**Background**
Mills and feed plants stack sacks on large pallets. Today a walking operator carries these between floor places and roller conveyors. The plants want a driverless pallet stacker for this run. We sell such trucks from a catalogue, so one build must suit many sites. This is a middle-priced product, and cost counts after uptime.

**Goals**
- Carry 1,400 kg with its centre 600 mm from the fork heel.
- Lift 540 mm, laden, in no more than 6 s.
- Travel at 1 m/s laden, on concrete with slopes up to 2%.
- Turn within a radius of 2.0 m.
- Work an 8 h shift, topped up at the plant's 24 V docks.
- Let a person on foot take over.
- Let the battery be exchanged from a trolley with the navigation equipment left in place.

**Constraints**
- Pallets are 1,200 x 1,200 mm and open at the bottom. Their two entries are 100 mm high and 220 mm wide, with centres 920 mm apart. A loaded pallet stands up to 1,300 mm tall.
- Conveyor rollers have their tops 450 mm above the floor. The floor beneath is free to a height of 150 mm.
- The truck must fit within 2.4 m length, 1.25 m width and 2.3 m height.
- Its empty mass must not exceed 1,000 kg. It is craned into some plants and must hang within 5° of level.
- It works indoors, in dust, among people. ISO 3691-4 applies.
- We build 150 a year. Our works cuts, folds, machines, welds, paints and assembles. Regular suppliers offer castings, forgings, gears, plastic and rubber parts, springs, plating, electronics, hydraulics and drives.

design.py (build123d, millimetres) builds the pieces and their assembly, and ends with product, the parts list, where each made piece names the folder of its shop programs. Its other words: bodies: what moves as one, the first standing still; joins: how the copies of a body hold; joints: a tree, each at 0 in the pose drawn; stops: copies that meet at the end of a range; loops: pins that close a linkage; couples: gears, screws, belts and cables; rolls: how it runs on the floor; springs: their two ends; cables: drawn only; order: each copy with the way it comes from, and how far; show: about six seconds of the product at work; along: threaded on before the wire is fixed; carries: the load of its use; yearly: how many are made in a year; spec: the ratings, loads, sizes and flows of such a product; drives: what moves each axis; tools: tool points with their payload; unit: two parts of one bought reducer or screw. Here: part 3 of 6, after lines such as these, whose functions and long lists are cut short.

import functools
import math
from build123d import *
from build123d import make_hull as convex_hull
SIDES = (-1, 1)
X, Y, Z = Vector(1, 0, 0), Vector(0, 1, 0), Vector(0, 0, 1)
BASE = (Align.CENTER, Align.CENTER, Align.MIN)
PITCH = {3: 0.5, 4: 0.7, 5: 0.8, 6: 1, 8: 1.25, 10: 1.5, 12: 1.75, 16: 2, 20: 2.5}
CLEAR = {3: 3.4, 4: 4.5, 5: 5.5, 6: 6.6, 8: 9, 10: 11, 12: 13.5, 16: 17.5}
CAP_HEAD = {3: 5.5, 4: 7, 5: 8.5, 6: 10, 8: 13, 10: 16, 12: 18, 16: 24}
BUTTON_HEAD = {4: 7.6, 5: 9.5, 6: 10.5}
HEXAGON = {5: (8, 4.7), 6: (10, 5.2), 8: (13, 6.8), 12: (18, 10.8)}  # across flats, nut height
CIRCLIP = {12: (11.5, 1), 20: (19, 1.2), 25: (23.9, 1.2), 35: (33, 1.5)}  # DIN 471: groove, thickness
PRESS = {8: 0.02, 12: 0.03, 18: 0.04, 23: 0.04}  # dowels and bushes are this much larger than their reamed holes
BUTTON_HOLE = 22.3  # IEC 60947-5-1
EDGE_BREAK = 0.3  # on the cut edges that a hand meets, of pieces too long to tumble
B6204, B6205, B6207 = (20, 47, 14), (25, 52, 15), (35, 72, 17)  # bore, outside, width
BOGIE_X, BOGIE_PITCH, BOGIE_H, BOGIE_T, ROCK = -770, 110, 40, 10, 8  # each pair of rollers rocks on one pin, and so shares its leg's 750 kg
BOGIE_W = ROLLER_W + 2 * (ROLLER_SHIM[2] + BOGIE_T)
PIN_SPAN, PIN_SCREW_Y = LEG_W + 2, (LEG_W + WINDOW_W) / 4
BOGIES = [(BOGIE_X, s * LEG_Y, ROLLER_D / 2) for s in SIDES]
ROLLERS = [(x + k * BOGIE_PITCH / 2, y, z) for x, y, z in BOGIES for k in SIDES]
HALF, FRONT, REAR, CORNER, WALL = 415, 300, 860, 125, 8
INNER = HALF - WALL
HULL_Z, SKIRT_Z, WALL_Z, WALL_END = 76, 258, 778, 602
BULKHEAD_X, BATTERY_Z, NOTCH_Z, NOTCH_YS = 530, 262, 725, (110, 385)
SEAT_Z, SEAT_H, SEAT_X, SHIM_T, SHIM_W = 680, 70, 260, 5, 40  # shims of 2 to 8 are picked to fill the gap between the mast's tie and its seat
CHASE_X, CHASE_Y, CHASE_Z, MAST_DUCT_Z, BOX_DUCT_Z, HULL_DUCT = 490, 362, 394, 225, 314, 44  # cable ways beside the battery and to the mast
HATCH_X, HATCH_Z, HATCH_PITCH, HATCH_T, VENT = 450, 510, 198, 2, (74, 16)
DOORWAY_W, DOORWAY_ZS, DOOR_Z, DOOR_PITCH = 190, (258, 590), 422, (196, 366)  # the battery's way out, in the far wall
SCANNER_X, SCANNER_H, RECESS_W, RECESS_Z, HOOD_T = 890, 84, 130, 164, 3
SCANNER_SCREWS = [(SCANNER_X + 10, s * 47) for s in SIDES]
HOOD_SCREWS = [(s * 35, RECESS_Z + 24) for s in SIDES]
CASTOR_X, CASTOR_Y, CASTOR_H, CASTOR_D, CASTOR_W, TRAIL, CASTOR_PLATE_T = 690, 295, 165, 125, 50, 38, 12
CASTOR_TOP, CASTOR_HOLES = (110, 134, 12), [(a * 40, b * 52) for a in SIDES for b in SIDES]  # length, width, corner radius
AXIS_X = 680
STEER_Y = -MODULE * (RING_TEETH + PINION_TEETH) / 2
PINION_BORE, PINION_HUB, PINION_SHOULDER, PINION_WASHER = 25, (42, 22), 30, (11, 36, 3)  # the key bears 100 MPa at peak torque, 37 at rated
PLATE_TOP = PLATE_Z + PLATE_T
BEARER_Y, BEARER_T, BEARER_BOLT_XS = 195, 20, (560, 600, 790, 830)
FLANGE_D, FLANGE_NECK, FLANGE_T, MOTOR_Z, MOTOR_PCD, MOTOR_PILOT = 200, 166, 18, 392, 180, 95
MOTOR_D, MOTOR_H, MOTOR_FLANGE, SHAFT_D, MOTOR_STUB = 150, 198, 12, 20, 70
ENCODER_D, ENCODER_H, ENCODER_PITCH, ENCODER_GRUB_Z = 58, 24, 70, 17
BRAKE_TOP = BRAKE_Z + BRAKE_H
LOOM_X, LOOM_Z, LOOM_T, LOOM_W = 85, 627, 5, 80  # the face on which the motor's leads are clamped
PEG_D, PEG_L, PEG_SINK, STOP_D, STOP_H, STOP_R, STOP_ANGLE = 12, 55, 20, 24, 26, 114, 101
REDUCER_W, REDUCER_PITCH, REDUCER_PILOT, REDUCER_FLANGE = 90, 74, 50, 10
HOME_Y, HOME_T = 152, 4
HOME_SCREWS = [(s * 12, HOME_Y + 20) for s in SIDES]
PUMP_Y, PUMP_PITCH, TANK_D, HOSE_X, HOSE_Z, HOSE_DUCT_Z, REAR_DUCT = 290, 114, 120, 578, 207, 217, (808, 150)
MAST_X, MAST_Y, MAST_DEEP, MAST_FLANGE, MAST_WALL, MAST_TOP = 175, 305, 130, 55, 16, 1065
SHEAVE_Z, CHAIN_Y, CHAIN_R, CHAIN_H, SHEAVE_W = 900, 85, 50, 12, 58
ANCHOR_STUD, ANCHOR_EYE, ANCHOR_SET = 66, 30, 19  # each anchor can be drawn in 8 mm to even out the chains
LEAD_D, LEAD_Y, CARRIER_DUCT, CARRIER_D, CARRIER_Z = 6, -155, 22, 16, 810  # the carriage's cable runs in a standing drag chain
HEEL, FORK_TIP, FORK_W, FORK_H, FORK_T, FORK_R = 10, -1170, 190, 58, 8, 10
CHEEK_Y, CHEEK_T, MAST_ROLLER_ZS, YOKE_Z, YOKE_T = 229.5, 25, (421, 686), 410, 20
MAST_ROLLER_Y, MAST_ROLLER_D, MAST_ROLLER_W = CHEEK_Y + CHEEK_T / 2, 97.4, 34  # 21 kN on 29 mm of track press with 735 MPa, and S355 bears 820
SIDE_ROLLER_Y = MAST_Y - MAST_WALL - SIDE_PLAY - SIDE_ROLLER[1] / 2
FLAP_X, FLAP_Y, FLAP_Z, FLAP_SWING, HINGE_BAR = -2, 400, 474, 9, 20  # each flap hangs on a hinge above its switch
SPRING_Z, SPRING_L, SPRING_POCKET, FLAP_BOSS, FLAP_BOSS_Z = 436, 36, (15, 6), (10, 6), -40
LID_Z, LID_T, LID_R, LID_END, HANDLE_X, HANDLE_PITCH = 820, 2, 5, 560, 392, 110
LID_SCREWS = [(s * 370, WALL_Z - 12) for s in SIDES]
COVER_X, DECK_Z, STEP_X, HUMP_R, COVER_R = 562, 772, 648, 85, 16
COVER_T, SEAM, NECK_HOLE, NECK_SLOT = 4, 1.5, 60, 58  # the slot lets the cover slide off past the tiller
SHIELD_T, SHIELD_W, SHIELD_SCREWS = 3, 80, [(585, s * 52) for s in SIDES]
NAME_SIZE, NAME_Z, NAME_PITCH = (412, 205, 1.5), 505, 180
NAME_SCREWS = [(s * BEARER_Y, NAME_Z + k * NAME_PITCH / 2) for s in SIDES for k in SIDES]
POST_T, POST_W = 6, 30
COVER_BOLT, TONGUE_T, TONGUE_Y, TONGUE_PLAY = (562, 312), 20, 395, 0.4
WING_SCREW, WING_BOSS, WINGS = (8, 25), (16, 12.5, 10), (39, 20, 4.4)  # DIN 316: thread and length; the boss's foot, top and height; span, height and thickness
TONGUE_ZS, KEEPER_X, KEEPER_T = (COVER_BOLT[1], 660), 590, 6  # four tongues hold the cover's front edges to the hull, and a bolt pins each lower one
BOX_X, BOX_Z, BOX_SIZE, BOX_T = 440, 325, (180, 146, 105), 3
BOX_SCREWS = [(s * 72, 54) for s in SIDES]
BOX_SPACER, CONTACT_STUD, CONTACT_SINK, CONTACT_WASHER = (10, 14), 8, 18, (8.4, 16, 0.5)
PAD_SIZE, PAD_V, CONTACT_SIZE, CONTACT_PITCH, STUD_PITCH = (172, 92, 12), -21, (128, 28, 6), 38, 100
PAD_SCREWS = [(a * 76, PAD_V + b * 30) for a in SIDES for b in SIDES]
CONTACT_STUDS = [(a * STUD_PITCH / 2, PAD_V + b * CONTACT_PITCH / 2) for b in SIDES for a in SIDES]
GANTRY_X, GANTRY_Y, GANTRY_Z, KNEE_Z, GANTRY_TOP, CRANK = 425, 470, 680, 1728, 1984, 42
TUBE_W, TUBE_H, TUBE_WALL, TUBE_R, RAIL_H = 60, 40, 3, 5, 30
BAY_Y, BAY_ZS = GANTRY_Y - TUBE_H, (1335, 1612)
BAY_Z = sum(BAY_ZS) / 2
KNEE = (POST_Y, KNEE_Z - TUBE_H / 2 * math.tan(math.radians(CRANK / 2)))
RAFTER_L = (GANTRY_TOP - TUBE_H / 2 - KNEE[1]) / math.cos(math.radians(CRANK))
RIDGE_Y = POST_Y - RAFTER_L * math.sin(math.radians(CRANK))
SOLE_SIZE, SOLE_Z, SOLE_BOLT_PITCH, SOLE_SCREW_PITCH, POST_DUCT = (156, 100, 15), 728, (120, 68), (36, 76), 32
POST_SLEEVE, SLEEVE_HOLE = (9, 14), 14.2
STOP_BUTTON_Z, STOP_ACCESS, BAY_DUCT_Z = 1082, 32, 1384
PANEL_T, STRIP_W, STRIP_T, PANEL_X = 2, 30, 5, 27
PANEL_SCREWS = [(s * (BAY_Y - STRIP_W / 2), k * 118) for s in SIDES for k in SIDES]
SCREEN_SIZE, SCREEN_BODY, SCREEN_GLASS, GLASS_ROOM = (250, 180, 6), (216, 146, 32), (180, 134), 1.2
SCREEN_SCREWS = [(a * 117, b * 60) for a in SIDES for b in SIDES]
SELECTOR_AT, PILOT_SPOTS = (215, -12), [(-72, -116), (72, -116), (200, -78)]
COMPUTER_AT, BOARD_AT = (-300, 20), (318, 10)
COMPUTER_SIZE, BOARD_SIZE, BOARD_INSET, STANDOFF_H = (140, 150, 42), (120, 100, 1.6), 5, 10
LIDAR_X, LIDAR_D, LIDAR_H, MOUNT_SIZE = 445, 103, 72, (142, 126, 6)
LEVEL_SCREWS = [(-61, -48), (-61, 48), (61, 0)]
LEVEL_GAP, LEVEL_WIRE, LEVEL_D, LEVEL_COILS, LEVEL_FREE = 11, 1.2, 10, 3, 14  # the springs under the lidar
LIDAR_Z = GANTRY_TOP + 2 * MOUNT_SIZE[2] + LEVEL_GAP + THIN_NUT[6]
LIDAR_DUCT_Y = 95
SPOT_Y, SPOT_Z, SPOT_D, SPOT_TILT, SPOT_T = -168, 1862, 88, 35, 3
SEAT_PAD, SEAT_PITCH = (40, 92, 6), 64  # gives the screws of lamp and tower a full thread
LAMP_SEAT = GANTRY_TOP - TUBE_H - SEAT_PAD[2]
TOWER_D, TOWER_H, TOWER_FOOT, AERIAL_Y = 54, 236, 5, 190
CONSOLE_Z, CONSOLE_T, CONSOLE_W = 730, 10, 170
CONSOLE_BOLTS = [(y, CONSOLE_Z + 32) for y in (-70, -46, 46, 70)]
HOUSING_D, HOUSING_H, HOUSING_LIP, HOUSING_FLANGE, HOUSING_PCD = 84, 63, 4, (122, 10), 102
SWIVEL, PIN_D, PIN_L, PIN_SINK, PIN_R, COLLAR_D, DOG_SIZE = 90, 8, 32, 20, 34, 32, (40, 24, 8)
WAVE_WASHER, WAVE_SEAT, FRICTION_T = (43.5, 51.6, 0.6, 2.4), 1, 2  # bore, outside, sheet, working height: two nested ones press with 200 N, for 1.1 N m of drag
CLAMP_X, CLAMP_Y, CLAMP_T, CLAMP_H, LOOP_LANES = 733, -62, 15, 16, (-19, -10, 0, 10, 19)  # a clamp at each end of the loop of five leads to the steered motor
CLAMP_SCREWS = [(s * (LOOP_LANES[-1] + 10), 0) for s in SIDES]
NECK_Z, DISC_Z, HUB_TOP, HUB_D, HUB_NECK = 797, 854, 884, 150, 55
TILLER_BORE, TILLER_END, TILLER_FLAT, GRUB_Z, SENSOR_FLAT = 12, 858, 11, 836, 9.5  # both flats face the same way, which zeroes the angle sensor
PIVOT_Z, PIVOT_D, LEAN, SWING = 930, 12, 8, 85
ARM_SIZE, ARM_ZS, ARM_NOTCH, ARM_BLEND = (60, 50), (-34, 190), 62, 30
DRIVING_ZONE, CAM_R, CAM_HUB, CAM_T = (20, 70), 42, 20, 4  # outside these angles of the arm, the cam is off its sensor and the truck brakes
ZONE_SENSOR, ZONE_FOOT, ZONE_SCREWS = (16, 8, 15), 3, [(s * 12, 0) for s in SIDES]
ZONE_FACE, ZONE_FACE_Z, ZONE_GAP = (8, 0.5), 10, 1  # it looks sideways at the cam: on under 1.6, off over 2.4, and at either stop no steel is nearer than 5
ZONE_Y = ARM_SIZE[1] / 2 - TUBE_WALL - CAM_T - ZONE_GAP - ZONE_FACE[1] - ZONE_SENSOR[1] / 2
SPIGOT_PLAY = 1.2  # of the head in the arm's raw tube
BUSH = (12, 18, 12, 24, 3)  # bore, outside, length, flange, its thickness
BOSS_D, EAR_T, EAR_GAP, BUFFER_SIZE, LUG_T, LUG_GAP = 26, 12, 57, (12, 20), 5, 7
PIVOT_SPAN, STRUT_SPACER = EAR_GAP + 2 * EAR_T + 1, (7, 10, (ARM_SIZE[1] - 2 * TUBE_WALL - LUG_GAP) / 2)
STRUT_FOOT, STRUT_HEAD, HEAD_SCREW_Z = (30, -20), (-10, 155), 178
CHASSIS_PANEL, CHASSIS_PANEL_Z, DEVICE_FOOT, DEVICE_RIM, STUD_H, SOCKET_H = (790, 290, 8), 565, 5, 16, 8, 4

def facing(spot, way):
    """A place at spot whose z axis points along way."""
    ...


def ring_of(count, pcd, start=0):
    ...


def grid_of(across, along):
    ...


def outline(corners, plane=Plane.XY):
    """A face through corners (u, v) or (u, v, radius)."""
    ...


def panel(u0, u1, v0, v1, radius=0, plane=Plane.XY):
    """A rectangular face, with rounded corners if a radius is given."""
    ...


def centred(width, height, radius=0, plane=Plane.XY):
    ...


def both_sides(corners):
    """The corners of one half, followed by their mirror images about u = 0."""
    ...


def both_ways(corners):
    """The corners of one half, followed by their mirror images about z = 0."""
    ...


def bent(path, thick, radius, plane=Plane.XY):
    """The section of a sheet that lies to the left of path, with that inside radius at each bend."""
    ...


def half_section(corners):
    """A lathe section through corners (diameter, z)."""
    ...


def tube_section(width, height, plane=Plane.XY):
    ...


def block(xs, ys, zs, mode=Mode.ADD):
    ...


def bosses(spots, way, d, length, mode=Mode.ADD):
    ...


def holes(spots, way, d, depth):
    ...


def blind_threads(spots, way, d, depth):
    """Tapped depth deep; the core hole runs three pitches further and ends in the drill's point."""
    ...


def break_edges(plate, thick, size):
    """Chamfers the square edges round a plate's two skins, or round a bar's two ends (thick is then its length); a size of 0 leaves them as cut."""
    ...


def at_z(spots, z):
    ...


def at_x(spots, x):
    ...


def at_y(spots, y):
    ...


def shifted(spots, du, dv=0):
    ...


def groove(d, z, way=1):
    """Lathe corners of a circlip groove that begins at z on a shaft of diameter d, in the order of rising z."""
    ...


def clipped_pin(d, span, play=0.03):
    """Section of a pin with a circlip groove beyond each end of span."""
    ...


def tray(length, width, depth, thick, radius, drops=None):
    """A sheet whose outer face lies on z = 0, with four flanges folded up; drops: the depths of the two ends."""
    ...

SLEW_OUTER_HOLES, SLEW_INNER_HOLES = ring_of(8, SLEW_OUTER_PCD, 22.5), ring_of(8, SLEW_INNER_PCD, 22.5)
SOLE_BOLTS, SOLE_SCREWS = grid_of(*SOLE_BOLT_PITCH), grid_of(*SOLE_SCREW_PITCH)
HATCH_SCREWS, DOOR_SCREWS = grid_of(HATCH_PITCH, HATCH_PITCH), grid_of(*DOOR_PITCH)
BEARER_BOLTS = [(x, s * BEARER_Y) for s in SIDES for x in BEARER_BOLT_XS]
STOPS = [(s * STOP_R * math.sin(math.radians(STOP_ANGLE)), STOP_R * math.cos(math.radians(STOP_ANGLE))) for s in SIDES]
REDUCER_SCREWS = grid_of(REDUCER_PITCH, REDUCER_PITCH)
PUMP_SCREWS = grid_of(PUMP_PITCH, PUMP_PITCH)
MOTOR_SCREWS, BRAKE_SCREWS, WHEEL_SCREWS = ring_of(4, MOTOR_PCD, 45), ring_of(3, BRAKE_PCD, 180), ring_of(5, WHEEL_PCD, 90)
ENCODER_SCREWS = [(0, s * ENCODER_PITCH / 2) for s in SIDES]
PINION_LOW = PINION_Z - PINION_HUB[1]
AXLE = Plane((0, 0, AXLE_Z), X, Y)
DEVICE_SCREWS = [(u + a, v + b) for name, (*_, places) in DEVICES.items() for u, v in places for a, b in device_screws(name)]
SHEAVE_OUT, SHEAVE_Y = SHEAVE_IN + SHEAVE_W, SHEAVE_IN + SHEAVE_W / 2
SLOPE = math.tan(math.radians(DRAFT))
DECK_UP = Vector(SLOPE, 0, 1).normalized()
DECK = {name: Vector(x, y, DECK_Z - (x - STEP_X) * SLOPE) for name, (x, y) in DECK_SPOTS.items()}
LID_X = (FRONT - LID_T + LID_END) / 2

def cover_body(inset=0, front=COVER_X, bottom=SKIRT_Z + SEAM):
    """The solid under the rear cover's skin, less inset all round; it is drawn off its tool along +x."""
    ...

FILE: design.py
def make_rear_cover():
    with BuildPart() as cover:
        add(cover_body())
        add(cover_body(COVER_T, COVER_X - 10, SKIRT_Z - 10), mode=Mode.SUBTRACT)
        block((COVER_X - 1, WALL_END + SEAM), (-HALF - 10, HALF + 10), (SKIRT_Z - 1, WALL_Z + SEAM), Mode.SUBTRACT)
        holes([(AXIS_X, 0, LID_Z)], -Z, NECK_HOLE, 20)
        block((COVER_X - 1, AXIS_X - 5), (-NECK_SLOT / 2, NECK_SLOT / 2), (LID_Z - 20, LID_Z + 1), Mode.SUBTRACT)
        holes([spot + DECK_UP for spot in DECK.values()], -DECK_UP, BUTTON_HOLE, 8)
        holes(at_x(NAME_SCREWS, REAR), -X, CLEAR[8], COVER_T)  # wide, to set the seams
    return cover.part


def make_cover_tongue():
    """Cemented inside the cover's side; its nose slides along the hull's wall. The other side's is the same plate turned over."""
    wall = lambda x: HALF - COVER_T - (x - WALL_END) * SLOPE
    tip, root, tail, side = COVER_BOLT[0] - 16, WALL_END + 6, WALL_END + 78, INNER - TONGUE_PLAY
    with BuildPart() as tongue:
        extrude(outline([(tip, TONGUE_Y + 3), (tip + 8, TONGUE_Y), (root + 20, TONGUE_Y), (tail, wall(tail) - 7), (tail, wall(tail)), (root, wall(root)), (root, side), (tip + 8, side), (tip, side - 3)]), TONGUE_T / 2, both=True)
        holes([(COVER_BOLT[0], TONGUE_Y, 0)], Y, CLEAR[8], side - TONGUE_Y)
    return tongue.part


def make_cover_keeper():
    slot, floor = TONGUE_T / 2 + 1, TONGUE_Y - TONGUE_PLAY
    with BuildPart() as keeper:
        half = [(slot, INNER), (slot + 10, INNER), (slot + 10, floor - 10, 5)]
        extrude(outline([(c[1], c[0], *c[2:]) for c in [(slot, floor), *both_sides(half), (-slot, floor)]], Plane.YZ), KEEPER_T)
    return keeper.part


def make_slot_shield():
    """Lies under the cover's slot and carries its edges."""
    front, end, toe = COVER_X + 1, AXIS_X - 10, SHIELD_SCREWS[0][0] + 12
    top = lambda x: LID_Z - COVER_T - 0.6 - (x - COVER_X) * SLOPE
    with BuildPart() as shield:
        extrude(bent([(end, top(end)), (front, top(front)), (front, CONSOLE_Z), (toe, CONSOLE_Z)], SHIELD_T, SHIELD_T, Plane.XZ), SHIELD_W / 2, both=True)
        extrude(panel(toe - 24, toe, SHIELD_SCREWS[0][1] - 12, SHIELD_SCREWS[1][1] + 12, plane=Plane.XY.offset(CONSOLE_Z)), SHIELD_T)
        holes([Vector(AXIS_X, 0, top(AXIS_X)) + DECK_UP], -DECK_UP, NECK_HOLE + 2, SHIELD_T + 2)
        holes(at_z(SHIELD_SCREWS, CONSOLE_Z), Z, CLEAR[5], SHIELD_T)
    return shield.part


def make_name_plate(edge=EDGE_BREAK):
    with BuildPart() as plate:
        extrude(centred(*NAME_SIZE[:2], 4, Plane.YZ), NAME_SIZE[2])
        break_edges(plate, NAME_SIZE[2], edge)
        holes(at_x(shifted(NAME_SCREWS, 0, -NAME_Z), 0), X, CLEAR[6], NAME_SIZE[2])
    return plate.part


def make_cover_post():
    back = REAR - COVER_T
    with BuildPart() as post:
        extrude(bent([(BEARER_BOLT_XS[-1] - 16, PLATE_TOP), (back, PLATE_TOP), (back, NAME_Z + NAME_PITCH / 2 + 15)], POST_T, POST_T, Plane.XZ), POST_W / 2, both=True)
        holes([(BEARER_BOLT_XS[-1], 0, PLATE_TOP)], Z, CLEAR[10], POST_T)
        holes([(back, 0, NAME_Z + k * NAME_PITCH / 2) for k in SIDES], -X, 6, POST_T)
    return post.part


def make_lid(edge=EDGE_BREAK):
    """Drawn lying on its top face, with its front at -x."""
    length = LID_END - FRONT + LID_T
    with BuildPart() as lid:
        tray(length, 2 * HALF, LID_Z - WALL_Z, LID_T, LID_R, (LID_Z - WALL_Z + 24, 20))
        break_edges(lid, LID_T, edge)
        holes([(HANDLE_X - LID_X, s * HANDLE_PITCH / 2, 0) for s in SIDES], Z, CLEAR[5], LID_T)
        holes([(-length / 2, y, LID_Z - z) for y, z in LID_SCREWS], X, CLEAR[6], LID_T)
    return lid.part


def make_lid_handle():
    with BuildPart() as handle:
        with BuildLine(Plane.YZ):
            FilletPolyline((-HANDLE_PITCH / 2, 0), (-HANDLE_PITCH / 2, 30), (HANDLE_PITCH / 2, 30), (HANDLE_PITCH / 2, 0), radius=15)
        with BuildSketch(), Locations((0, -HANDLE_PITCH / 2)):
            Circle(5)
        sweep()
        holes([(0, s * HANDLE_PITCH / 2, 0) for s in SIDES], Z, 5, 12)
    return handle.part


def make_side_panel():
    with BuildPart() as hatch:
        with BuildSketch():
            RectangleRounded(HATCH_PITCH + 20, HATCH_PITCH + 20, 6)
            with Locations(*HATCH_SCREWS):
                Circle(CLEAR[6] / 2, mode=Mode.SUBTRACT)
            with Locations((50, 5)):
                Circle(13, mode=Mode.SUBTRACT)
            with Locations((0, -66)):
                SlotOverall(*VENT, mode=Mode.SUBTRACT)
        extrude(amount=HATCH_T)
    return hatch.part


def make_battery_door(edge=EDGE_BREAK):
    with BuildPart() as door:
        with BuildSketch():
            RectangleRounded(DOOR_PITCH[0] + 20, DOOR_PITCH[1] + 20, 6)
            with Locations(*[(0, s * 130) for s in SIDES]):  # vents, and a grip
                SlotOverall(*VENT, mode=Mode.SUBTRACT)
        extrude(amount=HATCH_T)
        break_edges(door, HATCH_T, edge)
        holes(at_z(DOOR_SCREWS, 0), Z, CLEAR[6], HATCH_T)
    return door.part


def make_cover_bolt():
    """A wing screw; its seat lies on z = 0, and its wings spread along x."""
    (d, length), (foot, top, boss), (span, height, thick) = WING_SCREW, WING_BOSS, WINGS
    lobe = 0.165 * span
    with BuildPart() as screw:  # DIN 316
        Cone(foot / 2, top / 2, boss, align=BASE)
        for s in SIDES:
            with BuildSketch(Plane.XZ):
                with Locations((s * (span / 2 - lobe), height - lobe)):
                    Circle(lobe)
                with Locations((s * top / 4, 0.55 * boss)):
                    Rectangle(top / 4, 0.7 * boss)
                convex_hull()
            extrude(amount=thick / 2, both=True, taper=8)
        bosses([(0, 0, 0)], -Z, d, length)
        chamfer(screw.edges().group_by(Axis.Z)[0], 0.6 * PITCH[d])
    return screw.part


def make_charging_box():
    """Drawn lying on its face."""
    with BuildPart() as box:
        tray(*BOX_SIZE, BOX_T, BOX_T)
        extrude(panel(-66, 66, PAD_V - 32, PAD_V + 32, 6), BOX_T, mode=Mode.SUBTRACT)
        holes(at_z(BOX_SCREWS, 0), Z, CLEAR[8], BOX_T)
        holes(at_z(PAD_SCREWS, 0), Z, CLEAR[5], BOX_T)
    return box.part


def make_box_spacer():
    return make_ring(*BOX_SPACER, BOX_SIZE[2] - BOX_T)


def make_contact_pad():
    with BuildPart() as pad:
        extrude(panel(-PAD_SIZE[0] / 2, PAD_SIZE[0] / 2, PAD_V - PAD_SIZE[1] / 2, PAD_V + PAD_SIZE[1] / 2, 4), PAD_SIZE[2])
        holes(at_z(PAD_SCREWS, 0), Z, CLEAR[5], PAD_SIZE[2])
        holes(at_z(CONTACT_STUDS, 0), Z, CLEAR[CONTACT_STUD], PAD_SIZE[2])
    return pad.part


def make_charging_contact():
    with BuildPart() as contact:
        extrude(centred(*CONTACT_SIZE[:2], 3), CONTACT_SIZE[2])
        with Locations(*[(s * STUD_PITCH / 2, 0, CONTACT_SIZE[2]) for s in SIDES]):
            CounterSinkHole((CONTACT_STUD + 0.2) / 2, CONTACT_SINK / 2, counter_sink_angle=90)
    return contact.part


# ---- Gantry

BAY_H = BAY_ZS[1] - BAY_ZS[0]
SCREEN_FACE = Plane((GANTRY_X + PANEL_X, 0, BAY_Z), Y, X).location  # the screen panel's inner face, z outward
BACK_FACE = Plane((GANTRY_X - PANEL_X, 0, BAY_Z), Y, X).location  # the back panel's inner face, z inward
SPOT = Location((GANTRY_X, SPOT_Y, SPOT_Z), (0, 90 + SPOT_TILT, 0))
SEAT_SCREWS = [(0, s * SEAT_PITCH / 2) for s in SIDES]
COMPUTER_SCREWS = grid_of(COMPUTER_SIZE[0] - 30, COMPUTER_SIZE[1] - 30)
BOARD_SCREWS = grid_of(BOARD_SIZE[0] - 2 * BOARD_INSET, BOARD_SIZE[1] - 2 * BOARD_INSET)
LIDAR_SCREWS = ring_of(3, 88, 60)
POST_L = KNEE[1] - GANTRY_Z
RIDGE_MITRE = (90 - CRANK) / 2

def mitred(length, start, end):
    """A gantry tube along z, length on its middle line; its outer face is -y, and the mitres shorten the inner one."""
    extrude(tube_section(TUBE_W, TUBE_H, Plane.XY.offset(-TUBE_H)), length + 2 * TUBE_H)
    split(bisect_by=Plane((0, 0, 0), z_dir=Z.rotate(Axis.X, start)), keep=Keep.TOP)
    split(bisect_by=Plane((0, 0, length), z_dir=Z.rotate(Axis.X, -end)), keep=Keep.BOTTOM)


def make_gantry_post(edge=EDGE_BREAK):
    with BuildPart() as post:
        mitred(POST_L, 0, CRANK / 2)
        if edge:  # its open foot
            chamfer(post.edges().group_by(Axis.Z)[0], edge)
        for s, d in zip(SIDES, (CLEAR[8], SLEEVE_HOLE)):
            holes(at_y(shifted(SOLE_SCREWS, 0, SOLE_Z - GANTRY_Z), s * TUBE_H / 2), -s * Y, d, TUBE_WALL)
        holes([(0, -TUBE_H / 2, STOP_BUTTON_Z - GANTRY_Z)], Y, BUTTON_HOLE, TUBE_WALL)
        holes([(0, TUBE_H / 2, STOP_BUTTON_Z - GANTRY_Z)], -Y, STOP_ACCESS, TUBE_WALL)  # for the button's nut
        holes([(0, TUBE_H / 2, z - GANTRY_Z) for z in (SOLE_Z, BAY_DUCT_Z)], -Y, POST_DUCT, TUBE_WALL)  # cable ways
    return post.part


def make_post_sleeve():
    return make_ring(*POST_SLEEVE, TUBE_H - TUBE_WALL)  # keeps the screws from crushing the post; welded into its inner wall and dressed flush


def make_gantry_rafter():
    with BuildPart() as rafter:
        mitred(RAFTER_L, CRANK / 2, RIDGE_MITRE)
    return rafter.part


def make_gantry_ridge():
    with BuildPart() as ridge:
        mitred(2 * RIDGE_Y, RIDGE_MITRE, RIDGE_MITRE)
        holes([(0, -TUBE_H / 2, RIDGE_Y + LIDAR_DUCT_Y)], Y, 16, TUBE_WALL)
        holes([(0, TUBE_H / 2, RIDGE_Y + SPOT_Y)], -Y, 12, TUBE_WALL)
    return ridge.part


def make_lower_rail(edge=EDGE_BREAK):
    with BuildPart() as rail:
        extrude(tube_section(TUBE_W, RAIL_H, Plane.XZ), BAY_Y, both=True)
        break_edges(rail, 2 * BAY_Y, edge)
    return rail.part


def make_upper_rail(edge=EDGE_BREAK):
    with BuildPart() as rail:
        extrude(tube_section(TUBE_W, RAIL_H, Plane.XZ), BAY_Y, both=True)
        break_edges(rail, 2 * BAY_Y, edge)
        holes([(0, 0, RAIL_H / 2)], -Z, 16, RAIL_H)
        holes([(0, AERIAL_Y, RAIL_H / 2)], -Z, 12, RAIL_H)
    return rail.part


def make_mounting_pad():
    with BuildPart() as pad:
        extrude(centred(*SEAT_PAD[:2], 5), SEAT_PAD[2])
        holes(at_z(SEAT_SCREWS, 0), Z, 5, SEAT_PAD[2])
        holes([(0, 0, 0)], Z, 12, SEAT_PAD[2])
    return pad.part


def make_panel_strip():
    with BuildPart() as strip:
        extrude(centred(STRIP_W, BAY_H, plane=Plane.YZ), STRIP_T / 2, both=True)
        holes([(-STRIP_T / 2, 0, v) for _, v in PANEL_SCREWS[:2]], X, 5, STRIP_T)
    return strip.part


def make_gantry_sole():
    with BuildPart() as sole:
        extrude(centred(*SOLE_SIZE[:2], 5), SOLE_SIZE[2])
        holes(at_z(SOLE_BOLTS, 0), Z, CLEAR[12], SOLE_SIZE[2])
        holes(at_z(SOLE_SCREWS, 0), Z, 8, SOLE_SIZE[2])
        holes([(0, 0, 0)], Z, HULL_DUCT + 4, SOLE_SIZE[2])
    return sole.part


def make_screen_panel(edge=EDGE_BREAK):
    with BuildPart() as sheet:
        extrude(centred(2 * BAY_Y - 2, BAY_H - 2, 3), PANEL_T)
        extrude(centred(SCREEN_BODY[0] + 1, SCREEN_BODY[1] + 1, 2), PANEL_T, mode=Mode.SUBTRACT)
        break_edges(sheet, PANEL_T, edge)
        holes(at_z(PANEL_SCREWS, 0), Z, CLEAR[5], PANEL_T)
        holes(at_z(SCREEN_SCREWS, 0), Z, CLEAR[3], PANEL_T)
        holes(at_z([SELECTOR_AT], 0), Z, BUTTON_HOLE, PANEL_T)
        holes(at_z(PILOT_SPOTS, 0), Z, 12.3, PANEL_T)
    return sheet.part


def make_back_panel(edge=EDGE_BREAK):
    with BuildPart() as sheet:
        extrude(centred(2 * BAY_Y - 2, BAY_H - 2, 3), -PANEL_T)
        with BuildSketch(), GridLocations(16, 130, 10, 2):
            SlotOverall(60, 5, rotation=90)  # vents
        extrude(amount=-PANEL_T, mode=Mode.SUBTRACT)
        break_edges(sheet, PANEL_T, edge)
        holes(at_z(PANEL_SCREWS, 0), -Z, CLEAR[5], PANEL_T)
        holes(at_z(shifted(COMPUTER_SCREWS, *COMPUTER_AT), 0), -Z, CLEAR[4], PANEL_T)
        holes(at_z(shifted(BOARD_SCREWS, *BOARD_AT), 0), -Z, 4.2, PANEL_T)
    return sheet.part


GLASS_POCKET = [size + 2 * GLASS_ROOM for size in SCREEN_GLASS]


def make_touchscreen():
    with BuildPart() as screen:
        extrude(centred(*SCREEN_SIZE[:2], 5), SCREEN_SIZE[2])
        extrude(centred(*SCREEN_BODY[:2], 2), -SCREEN_BODY[2])
        extrude(centred(*GLASS_POCKET, plane=Plane.XY.offset(SCREEN_SIZE[2])), -3, mode=Mode.SUBTRACT)
        holes(at_z(SCREEN_SCREWS, 0), Z, 3, 5)
    return screen.part


def make_screen_glass():
    with BuildPart() as glass:
        extrude(centred(*SCREEN_GLASS, plane=Plane.XY.offset(SCREEN_SIZE[2] - 2)), 1.5)
    return glass.part


def make_screen_seal():
    with BuildPart() as seal:  # the glass lies on it
        extrude(centred(*GLASS_POCKET, plane=Plane.XY.offset(SCREEN_SIZE[2] - 3)), 1)
        extrude(centred(*(size - 12 for size in SCREEN_GLASS)), SCREEN_SIZE[2], mode=Mode.SUBTRACT)
    return seal.part


def make_computer():
    with BuildPart() as computer:
        extrude(centred(*COMPUTER_SIZE[:2], 4), COMPUTER_SIZE[2])
        with Locations((0, 0, COMPUTER_SIZE[2])), GridLocations(10, 0, 12, 1):
            Box(6, COMPUTER_SIZE[1], 20, mode=Mode.SUBTRACT)  # fins
        holes(at_z(COMPUTER_SCREWS, 0), Z, 4, 9)
    return computer.part


def make_signal_board():
    with BuildPart() as board:
        extrude(centred(*BOARD_SIZE[:2]), BOARD_SIZE[2])
        holes(at_z(BOARD_SCREWS, 0), Z, 3.2, BOARD_SIZE[2])
    return board.part


def make_panel_device(thread, collar, rise, depth):
    """The body of a button, key switch or lamp; its collar sits on z = 0."""
    with BuildPart() as device:
        revolve(half_section([(0, rise), (collar, rise, 1), (collar, 0), (thread, 0), (thread, -16), (thread - 3, -16), (thread - 3, -depth), (0, -depth)]), Axis.Z)
    return device.part


def make_cap(d, low, high, edge):
    with BuildPart() as cap:
        revolve(half_section([(0, low), (d, low), (d, high, edge), (0, high)]), Axis.Z)
    return cap.part


def make_stop_head():
    with BuildPart() as head:
        revolve(half_section([(0, 11), (18, 11), (18, 18), (40, 18, 1.5), (40, 34, 9), (0, 34)]), Axis.Z)
    return head.part


def make_key_bow():
    with BuildPart() as bow:
        extrude(outline([(-5, 11), (5, 11), (12, 18, 3), (12, 34, 6), (-12, 34, 6), (-12, 18, 3)], Plane.XZ), 2, both=True)
    return bow.part


def make_selector():
    with BuildPart() as selector:
        extrude(centred(44, 60, 5), 14)
        extrude(centred(12, 44, 4), 28)
        bosses([(0, 0, 0)], -Z, 22, 16)
        bosses([(0, 0, 0)], -Z, 19, 32)
    return selector.part


def make_plug(hole, wall):
    with BuildPart() as plug:
        revolve(half_section([(0, 1.5), (hole + 4, 1.5), (hole + 4, 0), (hole, 0), (hole, -wall), (hole + 0.8, -wall - 0.1), (hole - 1, -wall - 2.5), (hole - 2.6, -wall - 2.5), (hole - 2.6, 0), (0, 0)]), Axis.Z)
    return plug.part


def make_grommet(hole, bore, wall):
    """It sits in a wall that runs from z = 0 down."""
    with BuildPart() as grommet:
        revolve(half_section([(bore, 2), (hole + 5, 2, 1), (hole + 5, 0), (hole, 0), (hole, -wall), (hole + 2, -wall), (hole - 1, -wall - 3), (bore, -wall - 3)]), Axis.Z)
    return grommet.part


def make_lidar_seat():
    with BuildPart() as seat:
        extrude(centred(*MOUNT_SIZE[:2], 10), MOUNT_SIZE[2])
        holes(at_z(LEVEL_SCREWS, 0), Z, 6, MOUNT_SIZE[2])
    return seat.part


def make_levelling_plate():
    with BuildPart() as plate:
        extrude(centred(*MOUNT_SIZE[:2], 10), MOUNT_SIZE[2])
        holes(at_z(LEVEL_SCREWS, 0), Z, CLEAR[6], MOUNT_SIZE[2])
        holes(at_z(LIDAR_SCREWS, 0), Z, CLEAR[4], MOUNT_SIZE[2])
    return plate.part


def make_levelling_spring():
    return make_ring(LEVEL_D - 2 * LEVEL_WIRE, LEVEL_D, LEVEL_GAP)


def make_lidar_base():
    with BuildPart() as base:
        revolve(half_section([(0, 0), (LIDAR_D, 0), (LIDAR_D, 16), (60, 16), (60, LIDAR_H - 12), (LIDAR_D, LIDAR_H - 12), (LIDAR_D, LIDAR_H, 4), (0, LIDAR_H)]), Axis.Z)
        holes(at_z(LIDAR_SCREWS, 0), Z, 4, 9)
    return base.part


def make_lamp_bracket():
    half, drop = SPOT_D / 2 + SPOT_T, LAMP_SEAT - SPOT_Z
    with BuildPart() as bracket:
        extrude(bent([(half, -14), (half, drop), (-half, drop), (-half, -14)], SPOT_T, SPOT_T, Plane.YZ), 20, both=True)
        fillet(bracket.edges().filter_by(Axis.Y).group_by(Axis.Z)[0], 12)
        holes([(0, -half, 0)], Y, CLEAR[6], 2 * half)
        holes(at_z(SEAT_SCREWS, drop), -Z, CLEAR[5], SPOT_T)
        holes([(0, 0, drop)], -Z, 12, SPOT_T)
    return bracket.part


def make_spot_lamp():
    with BuildPart() as lamp:
        revolve(half_section([(0, -45), (50, -45, 6), (SPOT_D - 8, -15), (SPOT_D - 4, 30), (SPOT_D - 14, 30), (SPOT_D - 14, 24), (0, 24)]), Axis.Z)
        bosses([(0, -SPOT_D / 2, 0)], Y, 20, SPOT_D)
        for s in SIDES:
            holes([(0, s * SPOT_D / 2, 0)], -s * Y, 6, 14)
    return lamp.part


def make_tower_base():
    with BuildPart() as base:
        with BuildSketch():
            SlotCenterToCenter(SEAT_PITCH, 22, rotation=90)
        extrude(amount=TOWER_FOOT)
        Cylinder(TOWER_D / 2, 30, align=BASE)
        holes(at_z(SEAT_SCREWS, 0), Z, CLEAR[5], TOWER_FOOT)
    return base.part


def make_tower_lenses():
    tiers = [c for z in (80, 130, 180) for c in ((TOWER_D, z - 2), (TOWER_D - 3, z), (TOWER_D, z + 2))]
    with BuildPart() as lenses:
        revolve(half_section([(0, 30), (TOWER_D, 30), *tiers, (TOWER_D, TOWER_H, 14), (0, TOWER_H)]), Axis.Z)
    return lenses.part


def make_aerial():
    with BuildPart() as aerial:
        revolve(half_section([(0, 14), (40, 14, 6), (46, 0), (11.8, 0), (11.8, -RAIL_H), (0, -RAIL_H)]), Axis.Z)
    return aerial.part


# ---- Tiller

HOUSING_SCREWS = ring_of(4, HOUSING_PCD, 45)
BEARING_TOP = HOUSING_H - HOUSING_LIP
PIN_ANGLE = math.radians(SWIVEL) + math.asin((DOG_SIZE[1] + PIN_D) / 2 / PIN_R)
SWIVEL_STOPS = [(PIN_R * math.cos(PIN_ANGLE), s * PIN_R * math.sin(PIN_ANGLE)) for s in SIDES]
BUFFER_Z = ARM_SIZE[0] / 2 * math.sin(math.radians(SWING)) + ARM_ZS[0] * math.cos(math.radians(SWING))  # the arm's heel meets it after SWING


def make_tiller_console():
    with BuildPart() as console:
        extrude(bent([(BULKHEAD_X, WALL_Z), (BULKHEAD_X, CONSOLE_Z - CONSOLE_T), (AXIS_X + 94, CONSOLE_Z - CONSOLE_T)], CONSOLE_T, CONSOLE_T + 2, Plane.XZ), CONSOLE_W / 2, both=True)
        fillet(console.edges().filter_by(Axis.Z).group_by(Axis.X)[-1], 15)
        holes(at_x(CONSOLE_BOLTS, BULKHEAD_X), X, CLEAR[8], CONSOLE_T)
        holes([(AXIS_X, 0, CONSOLE_Z)], -Z, 44, CONSOLE_T)
        holes(at_z(shifted(HOUSING_SCREWS, AXIS_X), CONSOLE_Z), -Z, 8, CONSOLE_T)
        holes(at_z(shifted(ENCODER_SCREWS, AXIS_X), CONSOLE_Z), -Z, 4, CONSOLE_T)
        holes(at_z(SHIELD_SCREWS + shifted(CLAMP_SCREWS, CLAMP_X, CLAMP_Y), CONSOLE_Z), -Z, 5, CONSOLE_T)
    return console.part


def make_loop_clamp():
    first, last = LOOP_LANES[0], LOOP_LANES[-1]
    half = [(4, 0), (4, -4.5), (-5, -4.5), (-5, -7.5)]  # each lead is squeezed 0.5
    with BuildPart() as clamp:
        extrude(outline([(first - 18, 0), (first - 18, -CLAMP_H, 3), (last + 18, -CLAMP_H, 3), (last + 18, 0), *((last + u, v) for u, v in half), *((first - u, v) for u, v in half[::-1])], Plane.XZ), CLAMP_T / 2, both=True)
        holes(at_z(CLAMP_SCREWS, 0), -Z, CLEAR[5], CLAMP_H)
    return clamp.part


def make_tiller_housing():
    flange, thick = HOUSING_FLANGE
    with BuildPart() as housing:
        revolve(half_section([(B6205[1] + 1.5, 0), (flange - 2, 0), (flange, 1), (flange, thick), (HOUSING_D, thick), (HOUSING_D, HOUSING_H - 1), (HOUSING_D - 2, HOUSING_H),
                              (B6205[1], HOUSING_H), (B6205[1], HOUSING_H - WAVE_SEAT), (44, HOUSING_H - WAVE_SEAT), (44, BEARING_TOP), (B6205[1], BEARING_TOP), (B6205[1], 0.75)]), Axis.Z)
        holes(at_z(HOUSING_SCREWS, 0), Z, CLEAR[8], thick)
        holes(at_z(SWIVEL_STOPS, HOUSING_H), -Z, PIN_D - PRESS[PIN_D], PIN_SINK + 2)
    return housing.part


def make_wave_washer():
    bore, outside, thick, height = WAVE_WASHER
    turns = [math.radians(10 * k) for k in range(36)]
    edges = [Edge.make_spline([(d / 2 * math.cos(a), d / 2 * math.sin(a), (height - thick) / 2 * (1 + math.cos(3 * a))) for a in turns], periodic=True) for d in (bore, outside)]
    with BuildPart() as washer:
        extrude(Face.make_surface_from_curves(*edges), thick, dir=Z)
    return washer.part


def make_friction_ring():
    with BuildPart() as ring:  # the stop pins keep it from turning with the hub
        Cylinder(HOUSING_D / 2, FRICTION_T, align=BASE)
        holes([(0, 0, 0)], Z, COLLAR_D + 4, FRICTION_T)
        holes(at_z(SWIVEL_STOPS, 0), Z, PIN_D + 0.3, FRICTION_T)
    return ring.part


SLEEVE_L = BEARING_TOP - 2 * B6205[2]
SHAFT_END = 2 - CONSOLE_T - ENCODER_H
SHAFT_FLATS = [(TILLER_FLAT, GRUB_Z - CONSOLE_Z - 8, GRUB_Z - CONSOLE_Z + 4), (SENSOR_FLAT, SHAFT_END - 4, SHAFT_END + 9)]  # radius, from, to; the hub's set screw bears on its flat's upper end


def make_outer_sleeve():
    return make_ring(45, B6205[1] - 1, SLEEVE_L)


def make_inner_sleeve():
    return make_ring(B6205[0] + 1, COLLAR_D, SLEEVE_L)


def make_tiller_shaft():
    """Its origin lies on the console."""
    low, collar, top = SHAFT_END, NECK_Z - CONSOLE_Z, TILLER_END - CONSOLE_Z
    seat = lambda corners: [(d - 0.02 if d == B6205[0] else d, z) for d, z in corners]
    with BuildPart() as shaft:
        revolve(half_section([(TILLER_BORE, low), (SHAFT_D - 1, low), (SHAFT_D - 0.02, low + 0.5), (SHAFT_D - 0.02, -6), (B6205[0] - 2, -6), *seat([(B6205[0], -5), *groove(B6205[0], 0, -1), (B6205[0], BEARING_TOP)]),
                              (COLLAR_D, BEARING_TOP), (COLLAR_D, collar), *seat([(B6205[0], collar), (B6205[0], top - 1)]), (B6205[0] - 2, top), (TILLER_BORE, top)]), Axis.Z)
        for radius, *span in SHAFT_FLATS:
            block((radius, 20), (-20, 20), span, Mode.SUBTRACT)
    return shaft.part


def make_tiller_hub():
    disc, top, floor = DISC_Z - NECK_Z, HUB_TOP - NECK_Z, TILLER_END - NECK_Z + 1
    with BuildPart() as hub:
        revolve(half_section([(B6205[0] + 2, 0), (HUB_NECK, 0), (HUB_NECK, disc), (HUB_D - 8, disc), (HUB_D, disc + 4), (HUB_D, top - 4), (HUB_D - 8, top), (16, top), (16, floor), (B6205[0] + 0.02, floor), (B6205[0] + 0.02, 1)]), Axis.Z)
        holes([(HUB_NECK / 2, 0, GRUB_Z - NECK_Z)], -X, 8, HUB_NECK / 2)
        blind_threads(at_z(shifted(ZONE_SCREWS, 0, ZONE_Y), top), -Z, 3, 8)
    return hub.part


def make_swivel_dog():
    reach, width, thick = DOG_SIZE
    with BuildPart() as dog:  # takes a hand's side force from the hub straight into the housing's pins
        extrude(panel(0, reach, -width / 2, width / 2), thick)
        holes([(0, 0, 0)], Z, HUB_NECK, thick)
    return dog.part


def make_tiller_ear():
    low = HUB_TOP - PIVOT_Z
    with BuildPart() as ear:
        extrude(outline([(-55, low), (20, low), (20, 22, 18), (-25, 48, 8), (-55, 48, 8)], Plane.XZ), EAR_T / 2, both=True)
        holes([(0, -EAR_T / 2, 0)], Y, PIVOT_D, EAR_T)
        holes([(0, 0, 0)], X, 5, 20)
    return ear.part


def make_tiller_stop_bar():
    with BuildPart() as bar:  # ends the arm's swing both ways
        extrude(panel(-ARM_SIZE[0] / 2 - BUFFER_SIZE[0], -ARM_SIZE[0] / 2, BUFFER_Z, BUFFER_Z + BUFFER_SIZE[1], plane=Plane.XZ), EAR_GAP / 2, both=True)
    return bar.part


def make_strut_lug():
    low = HUB_TOP - PIVOT_Z - STRUT_FOOT[1]
    with BuildPart() as lug:
        extrude(outline([(-10, low), (22, low), (9, 10, 7), (-10, 10, 7)], Plane.XZ), LUG_T / 2, both=True)
        holes([(0, -LUG_T / 2, 0)], Y, 6.2, LUG_T)
    return lug.part


ARM_RELIEF = [(16, ARM_ZS[0] - 10), (16, 14), (ARM_SIZE[0] / 2 + 3.5, ARM_NOTCH + 12)]  # the open back


def make_tiller_arm():
    depth, width = ARM_SIZE
    with BuildPart() as arm:
        extrude(tube_section(depth, width, Plane.XY.offset(ARM_ZS[0])), ARM_ZS[1] - ARM_ZS[0])
        extrude(outline([ARM_RELIEF[0], (*ARM_RELIEF[1], ARM_BLEND), ARM_RELIEF[2], (depth, ARM_RELIEF[2][1]), (depth, ARM_RELIEF[0][1])], Plane.XZ), width, both=True, mode=Mode.SUBTRACT)
        holes([(0, -width / 2, 0)], Y, BOSS_D - 1.8, width)
        holes([(STRUT_HEAD[0], -width / 2, STRUT_HEAD[1])], Y, 6.2, width)
        holes([(-depth / 2, s * 11, HEAD_SCREW_Z) for s in SIDES], X, CLEAR[6], TUBE_WALL)
    return arm.part


def make_pivot_boss():
    with BuildPart() as boss:
        revolve(half_section(both_ways([(BUSH[1] - PRESS[BUSH[1]], ARM_SIZE[1] / 2), (BOSS_D - 4, ARM_SIZE[1] / 2), (BOSS_D - 2, ARM_SIZE[1] / 2 - 1)])), Axis.Z)
    return boss.part


def make_tiller_cam():
    """Its lobe stands before the sensor on the hub while the arm is in its driving zone, and is wholly past it at either stop."""
    first, last = (angle - LEAN for angle in DRIVING_ZONE)
    with BuildPart() as cam:
        with BuildSketch(Plane.XZ):
            with BuildLine():
                lobe = CenterArc((0, 0), CAM_R, first - 90, last - first)
                Polyline(lobe @ 1, (0, 0), lobe @ 0)
            make_face()
            Circle(CAM_HUB)
            Circle((BOSS_D - 1.7) / 2, mode=Mode.SUBTRACT)
        extrude(amount=CAM_T)
    return cam.part


def make_zone_sensor():
    length, width, height = ZONE_SENSOR
    with BuildPart() as sensor:
        extrude(centred(2 * ZONE_SCREWS[1][0] + 7, width, 3), ZONE_FOOT)
        extrude(centred(length, width, 1), height)
        bosses([(0, width / 2, ZONE_FACE_Z)], Y, *ZONE_FACE)
        with BuildSketch(), Locations(*ZONE_SCREWS):  # the slots set the gap
            SlotOverall(CLEAR[3] + 1.6, CLEAR[3], rotation=90)
        extrude(amount=ZONE_FOOT, mode=Mode.SUBTRACT)
    return sensor.part


def make_pivot_pin():
    with BuildPart() as pin:
        revolve(clipped_pin(PIVOT_D, PIVOT_SPAN, 0.05), Axis.Z)
    return pin.part


def make_strut_spacer():
    return make_ring(*STRUT_SPACER)


def strut_eye():
    bosses([(0, -3, 0)], Y, 12, 6)
    block((-4, 4), (-3, 3), (0, 16))
    holes([(0, -3, 0)], Y, 6.1, 6)


def make_strut_tube():
    with BuildPart() as tube:
        strut_eye()
        revolve(half_section([(0, 16), (15, 16), (15, 96), (6.1, 96), (6.1, 17), (0, 17)]), Axis.Z)
    return tube.part


def make_strut_rod():
    with BuildPart() as rod:
        strut_eye()
        bosses([(0, 0, 16)], Z, 6, 92)
    return rod.part


THUMB_Z, GRIP_D = 152, 28
THROTTLES = [Pos(76, s * 74, THUMB_Z) for s in SIDES]
HEAD_FACE = Plane((-1, 0, 125), Y, Vector(-1, 0, 0.28)).location  # the face that lies uppermost in driving
LIFT_KEY, HORN_KEY, KEY_T = (15, 28), (30, 14), 4
RAISE_AT, LOWER_AT, HORN_AT = (HEAD_FACE * Pos(u, v) for u, v in ((9, -18), (-9, -18), (0, 14)))


def make_head_body():
    """Tiller head with two grip loops; its spigot enters the arm below z = 0."""
    rows = [(0, 0, 64, 54), (35, 10, 72, 64), (90, 28, 78, 80), (150, 46, 80, 90), (178, 53, 76, 90)]  # z, x of the middle, depth, width
    with BuildPart() as head:
        loft([centred(depth, width, 0.3 * width, Plane((x, 0, z))) for z, x, depth, width in rows])
        for s in SIDES:
            with BuildLine() as loop:
                Spline((14, s * 10, 24), (32, s * 92, 36), (54, s * 156, 76), (68, s * 160, 126), (70, s * 108, THUMB_Z - 3), (62, s * 25, THUMB_Z))
            with BuildSketch(Plane(loop.line @ 0, z_dir=loop.line % 0)):
                Circle(GRIP_D / 2)
            sweep()
        add([place * make_throttle() for place in THROTTLES], mode=Mode.SUBTRACT)
        add([RAISE_AT * make_head_button(LIFT_KEY), LOWER_AT * make_head_button(LIFT_KEY), HORN_AT * make_head_button(HORN_KEY)], mode=Mode.SUBTRACT)
        extrude(centred(*(size - 2 * TUBE_WALL - SPIGOT_PLAY for size in ARM_SIZE), 4, Plane((-SPIGOT_PLAY / 2, 0, 0))), -22)  # its screws draw it against the tube's front wall
        chamfer(head.faces().sort_by(Axis.Z)[0].edges(), 1)
        holes([(TUBE_WALL - ARM_SIZE[0] / 2, s * 11, HEAD_SCREW_Z - ARM_ZS[1]) for s in SIDES], X, 6, 16)
    return head.part


def make_belly_button():
    with BuildPart() as button:
        extrude(outline([(15, 178), (91, 178), (94, 206, 18), (54, 224, 36), (20, 212, 16)], Plane.XZ), 45, both=True)
        fillet([e for e in button.edges() if abs(e.center().Y) > 44 and e.center().Z > 179], 10)
    return button.part


def make_throttle():
    with BuildPart() as wing:
        extrude(outline([(0, -11, 3), (22, -8, 6), (22, 10, 6), (0, 13, 3)], Plane.XZ), 24, both=True)
    return wing.part


def make_head_button(size):
    with BuildPart() as button:
        extrude(centred(*size, 4), KEY_T, both=True)
        fillet(button.edges().group_by(Axis.Z)[-1], 1.5)
    return button.part


# ---- Standard parts


@functools.cache
def make_screw(standard, d, length):
    with BuildPart() as screw:
        tip = 0.1 * d
        revolve(half_section([(0, 0), (d, 0), (d, tip - length), (d - 2 * tip, -length), (0, -length)]), Axis.Z)
        if standard == "ISO4017":
            with BuildSketch():
                RegularPolygon(HEXAGON[d][0] / 2, 6, major_radius=False)
            extrude(amount=0.625 * d)
            return screw.part
        top = {"ISO4762": d, "ISO7380": 0.55 * d}.get(standard, 0)
        if standard == "ISO4762":
            revolve(half_section([(0, 0), (CAP_HEAD[d], 0), (CAP_HEAD[d], 0.9 * d), (CAP_HEAD[d] - 0.2 * d, d), (0, d)]), Axis.Z)
        elif standard == "ISO7380":
            revolve(half_section([(0, 0), (BUTTON_HEAD[d], 0), (BUTTON_HEAD[d], 0.15 * top), (0.85 * BUTTON_HEAD[d], 0.6 * top), (0.5 * BUTTON_HEAD[d], top), (0, top)]), Axis.Z)
        elif standard == "ISO10642":
            revolve(half_section([(0, 0), (2.24 * d, 0), (d, -0.62 * d), (0, -0.62 * d)]), Axis.Z)
        with BuildSketch(Plane.XY.offset(top)):
            RegularPolygon((0.4 if standard == "ISO4762" else 0.28) * d, 6, major_radius=False)
        extrude(amount=-0.4 * d, mode=Mode.SUBTRACT)
    return screw.part


def make_nut(d, insert=0, height=None):
    with BuildPart() as nut:
        with BuildSketch():
            RegularPolygon(HEXAGON[d][0] / 2, 6, major_radius=False)
            Circle(d / 2, mode=Mode.SUBTRACT)
        extrude(amount=height or HEXAGON[d][1])
        if insert:
            revolve(half_section([(d, 0), (1.55 * d, 0), (1.55 * d, HEXAGON[d][1]), (1.35 * d, HEXAGON[d][1] + insert), (d, HEXAGON[d][1] + insert)]), Axis.Z)
    return nut.part


def make_ring(bore, outside, width):
    """A washer, shim, sleeve, seal or ring nut that stands on z = 0."""
    with BuildPart() as ring:
        Cylinder(outside / 2, width, align=BASE)
        if bore:
            holes([(0, 0, 0)], Z, bore, width)
    return ring.part


def make_flanged_bush(bore, outside, length, flange, thick):
    with BuildPart() as bush:
        revolve(half_section([(bore, thick), (flange, thick), (flange, 0), (outside, 0), (outside, thick - length + 0.6), (outside - 0.4, thick - length), (bore, thick - length)]), Axis.Z)
    return bush.part


def make_inner_ring(bore, outside, width):
    return make_ring(bore, bore + 0.32 * (outside - bore), width)


def make_outer_ring(bore, outside, width):
    return make_ring(bore + 0.34 * (outside - bore), outside, width)


def make_circlip(d):
    floor, thick = CIRCLIP[d]
    with BuildPart() as clip:
        with BuildSketch():
            with Locations((0, 0.03 * d)):
                Circle(floor / 2 + 0.11 * d)
            Circle(floor / 2, mode=Mode.SUBTRACT)
            Rectangle(0.18 * d, d, align=(Align.CENTER, Align.MAX), mode=Mode.SUBTRACT)
        extrude(amount=thick)
    return clip.part


# ---- Places


def on(frame, spots, z=0, way=1):
    """Places at spots on a face of frame, pointing out of it (way 1) or into it (way -1)."""
    return [frame * facing((u, v, z), way * Z) for u, v in spots]


def toward(spots, way):
    return [facing(spot, way) for spot in spots]


def outward(spots, y):
    """Places at (x, z) on both sides of the truck, pointing away from its middle."""
    return [facing((x, s * y, z), s * Y) for s in SIDES for x, z in spots]


def beside(spots, y):
    """Places y to each side of each spot, pointing away from it."""
    return [facing(Vector(spot) + s * y * Y, s * Y) for spot in spots for s in SIDES]


AXIS = Pos(AXIS_X, 0, 0)
PLATE = Pos(AXIS_X, 0, PLATE_TOP)
STEER = Location((AXIS_X, STEER_Y, 0), (0, 0, 90))  # a tooth of the pinion faces a gap of the ring gear
PUMP = Pos(CASTOR_X, PUMP_Y, PLATE_TOP)
PANEL = Plane((BULKHEAD_X, 0, CHASSIS_PANEL_Z), Y, X).location
MAST = Pos(MAST_X, 0, 0)
CONSOLE = Pos(AXIS_X, 0, CONSOLE_Z)
PIVOT = (AXIS_X, 0, PIVOT_Z)
LIDAR = Pos(LIDAR_X, 0, LIDAR_Z)
TOWER = Pos(GANTRY_X, 0, BAY_ZS[1] + RAIL_H + SEAT_PAD[2])
HALF_TURNS = (Rot(0, 0, 0), Rot(0, 0, 180))
CASTORS = [Pos(CASTOR_X, s * CASTOR_Y, CASTOR_H) for s in SIDES]
CASTOR_AXLES = [(CASTOR_X + TRAIL, s * CASTOR_Y, CASTOR_D / 2) for s in SIDES]
SHEAVES = [(MAST_X, s * SHEAVE_Y, SHEAVE_Z) for s in SIDES]
MAST_ROLLERS = outward([(MAST_X, z) for z in MAST_ROLLER_ZS], MAST_ROLLER_Y)
SIDE_ROLLERS = [(MAST_X, s * SIDE_ROLLER_Y, z) for s in SIDES for z in MAST_ROLLER_ZS]
CARRIER_ENDS = [Pos(MAST_X + CHAIN_R, LEAD_Y, SEAT_Z), Pos(MAST_X - CHAIN_R, LEAD_Y, YOKE_Z + YOKE_T)]
FLAP_PIVOTS = [(FLAP_X, s * FLAP_Y, FLAP_Z) for s in SIDES]
FLAPS = [Location(spot, (0, FLAP_SWING, 0)) for spot in FLAP_PIVOTS]
SPRING_SEATS = [Vector(HEEL + SPRING_POCKET[1], s * FLAP_Y, SPRING_Z) for s in SIDES]
TONGUES = [Location((0, 0, z), (turn, 0, 0)) for turn in (180, 0) for z in TONGUE_ZS]
ANCHORS = [(x, s * CHAIN_Y, z + ANCHOR_SET) for x, z in ((MAST_X + CHAIN_R, SEAT_Z), (MAST_X - CHAIN_R, YOKE_Z + YOKE_T)) for s in SIDES]
STOP_BUTTONS = outward([(GANTRY_X, STOP_BUTTON_Z)], GANTRY_Y + 1)
SIDE_FACES = [Plane((0, s * HALF, 0), -s * X, s * Y).location for s in SIDES]
DECK_PLACES = {name: facing(spot, DECK_UP) for name, spot in DECK.items()}
WHEEL = AXIS * AXLE.location
ENCODER_AT, ANGLE_SENSOR_AT = Pos(AXIS_X, 0, BRAKE_TOP), facing((AXIS_X, 0, CONSOLE_Z - CONSOLE_T), -Z)
LOOP_CLAMPS = [Pos(CLAMP_X, CLAMP_Y, CONSOLE_Z - CONSOLE_T), facing((AXIS_X + LOOM_X, 0, LOOM_Z), -X)]
ZONE_AT = Pos(AXIS_X, ZONE_Y, HUB_TOP)
BOGIE_PLATE_Y = (BOGIE_W - BOGIE_T) / 2
TILLER_BEARINGS = [CONSOLE, CONSOLE * Pos(0, 0, BEARING_TOP - B6205[2])]
POST_BOLTS = [spot for spot in BEARER_BOLTS if spot[0] == BEARER_BOLT_XS[-1]]

SCREWS = {  # standard, thread, length, places
    "Roller set screw": ("ISO4026", 5, 20, toward([(x, y + PIN_SCREW_Y, z + B6204[0] / 2 + 20 - 0.015) for x, y, z in BOGIES], Z)),
    "Axle set screw": ("ISO4026", 5, 10, toward([(x, y + s * BOGIE_PLATE_Y, z + B6204[0] / 2 + 10 - 0.01) for x, y, z in ROLLERS for s in SIDES], Z)),
    "Castor screw": ("ISO4762", 10, 30, [p for castor in CASTORS for p in on(castor, CASTOR_HOLES, -8, -1)]),
    "Scanner screw": ("ISO4762", 5, 10, toward(at_z(SCANNER_SCREWS, HULL_Z + 5), Z)),
    "Hood screw": ("ISO7380", 6, 10, toward(at_x(HOOD_SCREWS, REAR + HOOD_T), X)),
    "Wheel screw": ("ISO4762", 12, 25, on(WHEEL, WHEEL_SCREWS, -2, -1)),
    "Outer ring screw": ("ISO4762", 8, 35, on(PLATE, SLEW_OUTER_HOLES)),
    "Inner ring screw": ("ISO4762", 8, 100, on(AXIS, SLEW_INNER_HOLES, MOTOR_Z - 10)),
    "Motor screw": ("ISO4762", 8, 25, on(AXIS, MOTOR_SCREWS, MOTOR_Z + MOTOR_FLANGE)),
    "Brake screw": ("ISO4762", 6, 75, on(AXIS, BRAKE_SCREWS, BRAKE_TOP + LOOM_T)),
    "Encoder screw": ("ISO4762", 4, 10, on(ENCODER_AT, ENCODER_SCREWS, 3) + on(ANGLE_SENSOR_AT, ENCODER_SCREWS, 3)),
    "Encoder set screw": ("ISO4026", 3, 4, [place * facing((-radius - 4, 0, ENCODER_GRUB_Z), -X) for place, radius in ((ENCODER_AT, SHAFT_D / 2), (ANGLE_SENSOR_AT, SENSOR_FLAT))]),
    "Reducer screw": ("ISO4762", 6, 18, on(PLATE * Pos(0, STEER_Y), REDUCER_SCREWS, REDUCER_FLANGE)),
    "Pinion screw": ("ISO4762", 10, 20, on(STEER, [(0, 0)], PINION_LOW - PINION_WASHER[2], -1)),
    "Stop screw": ("ISO4762", 10, 40, on(PLATE, STOPS, STOP_H)),
    "Bracket screw": ("ISO4762", 5, 12, on(PLATE, HOME_SCREWS, HOME_T)),
    "Pump screw": ("ISO4762", 8, 25, on(PUMP, PUMP_SCREWS, 10)),
    "Drive plate bolt": ("ISO4762", 10, 40, toward([(*spot, PLATE_TOP + POST_T * (spot in POST_BOLTS)) for spot in BEARER_BOLTS], Z)),
    "Device screw": ("ISO4762", 5, 12, on(PANEL, DEVICE_SCREWS, CHASSIS_PANEL[2] + DEVICE_FOOT)),
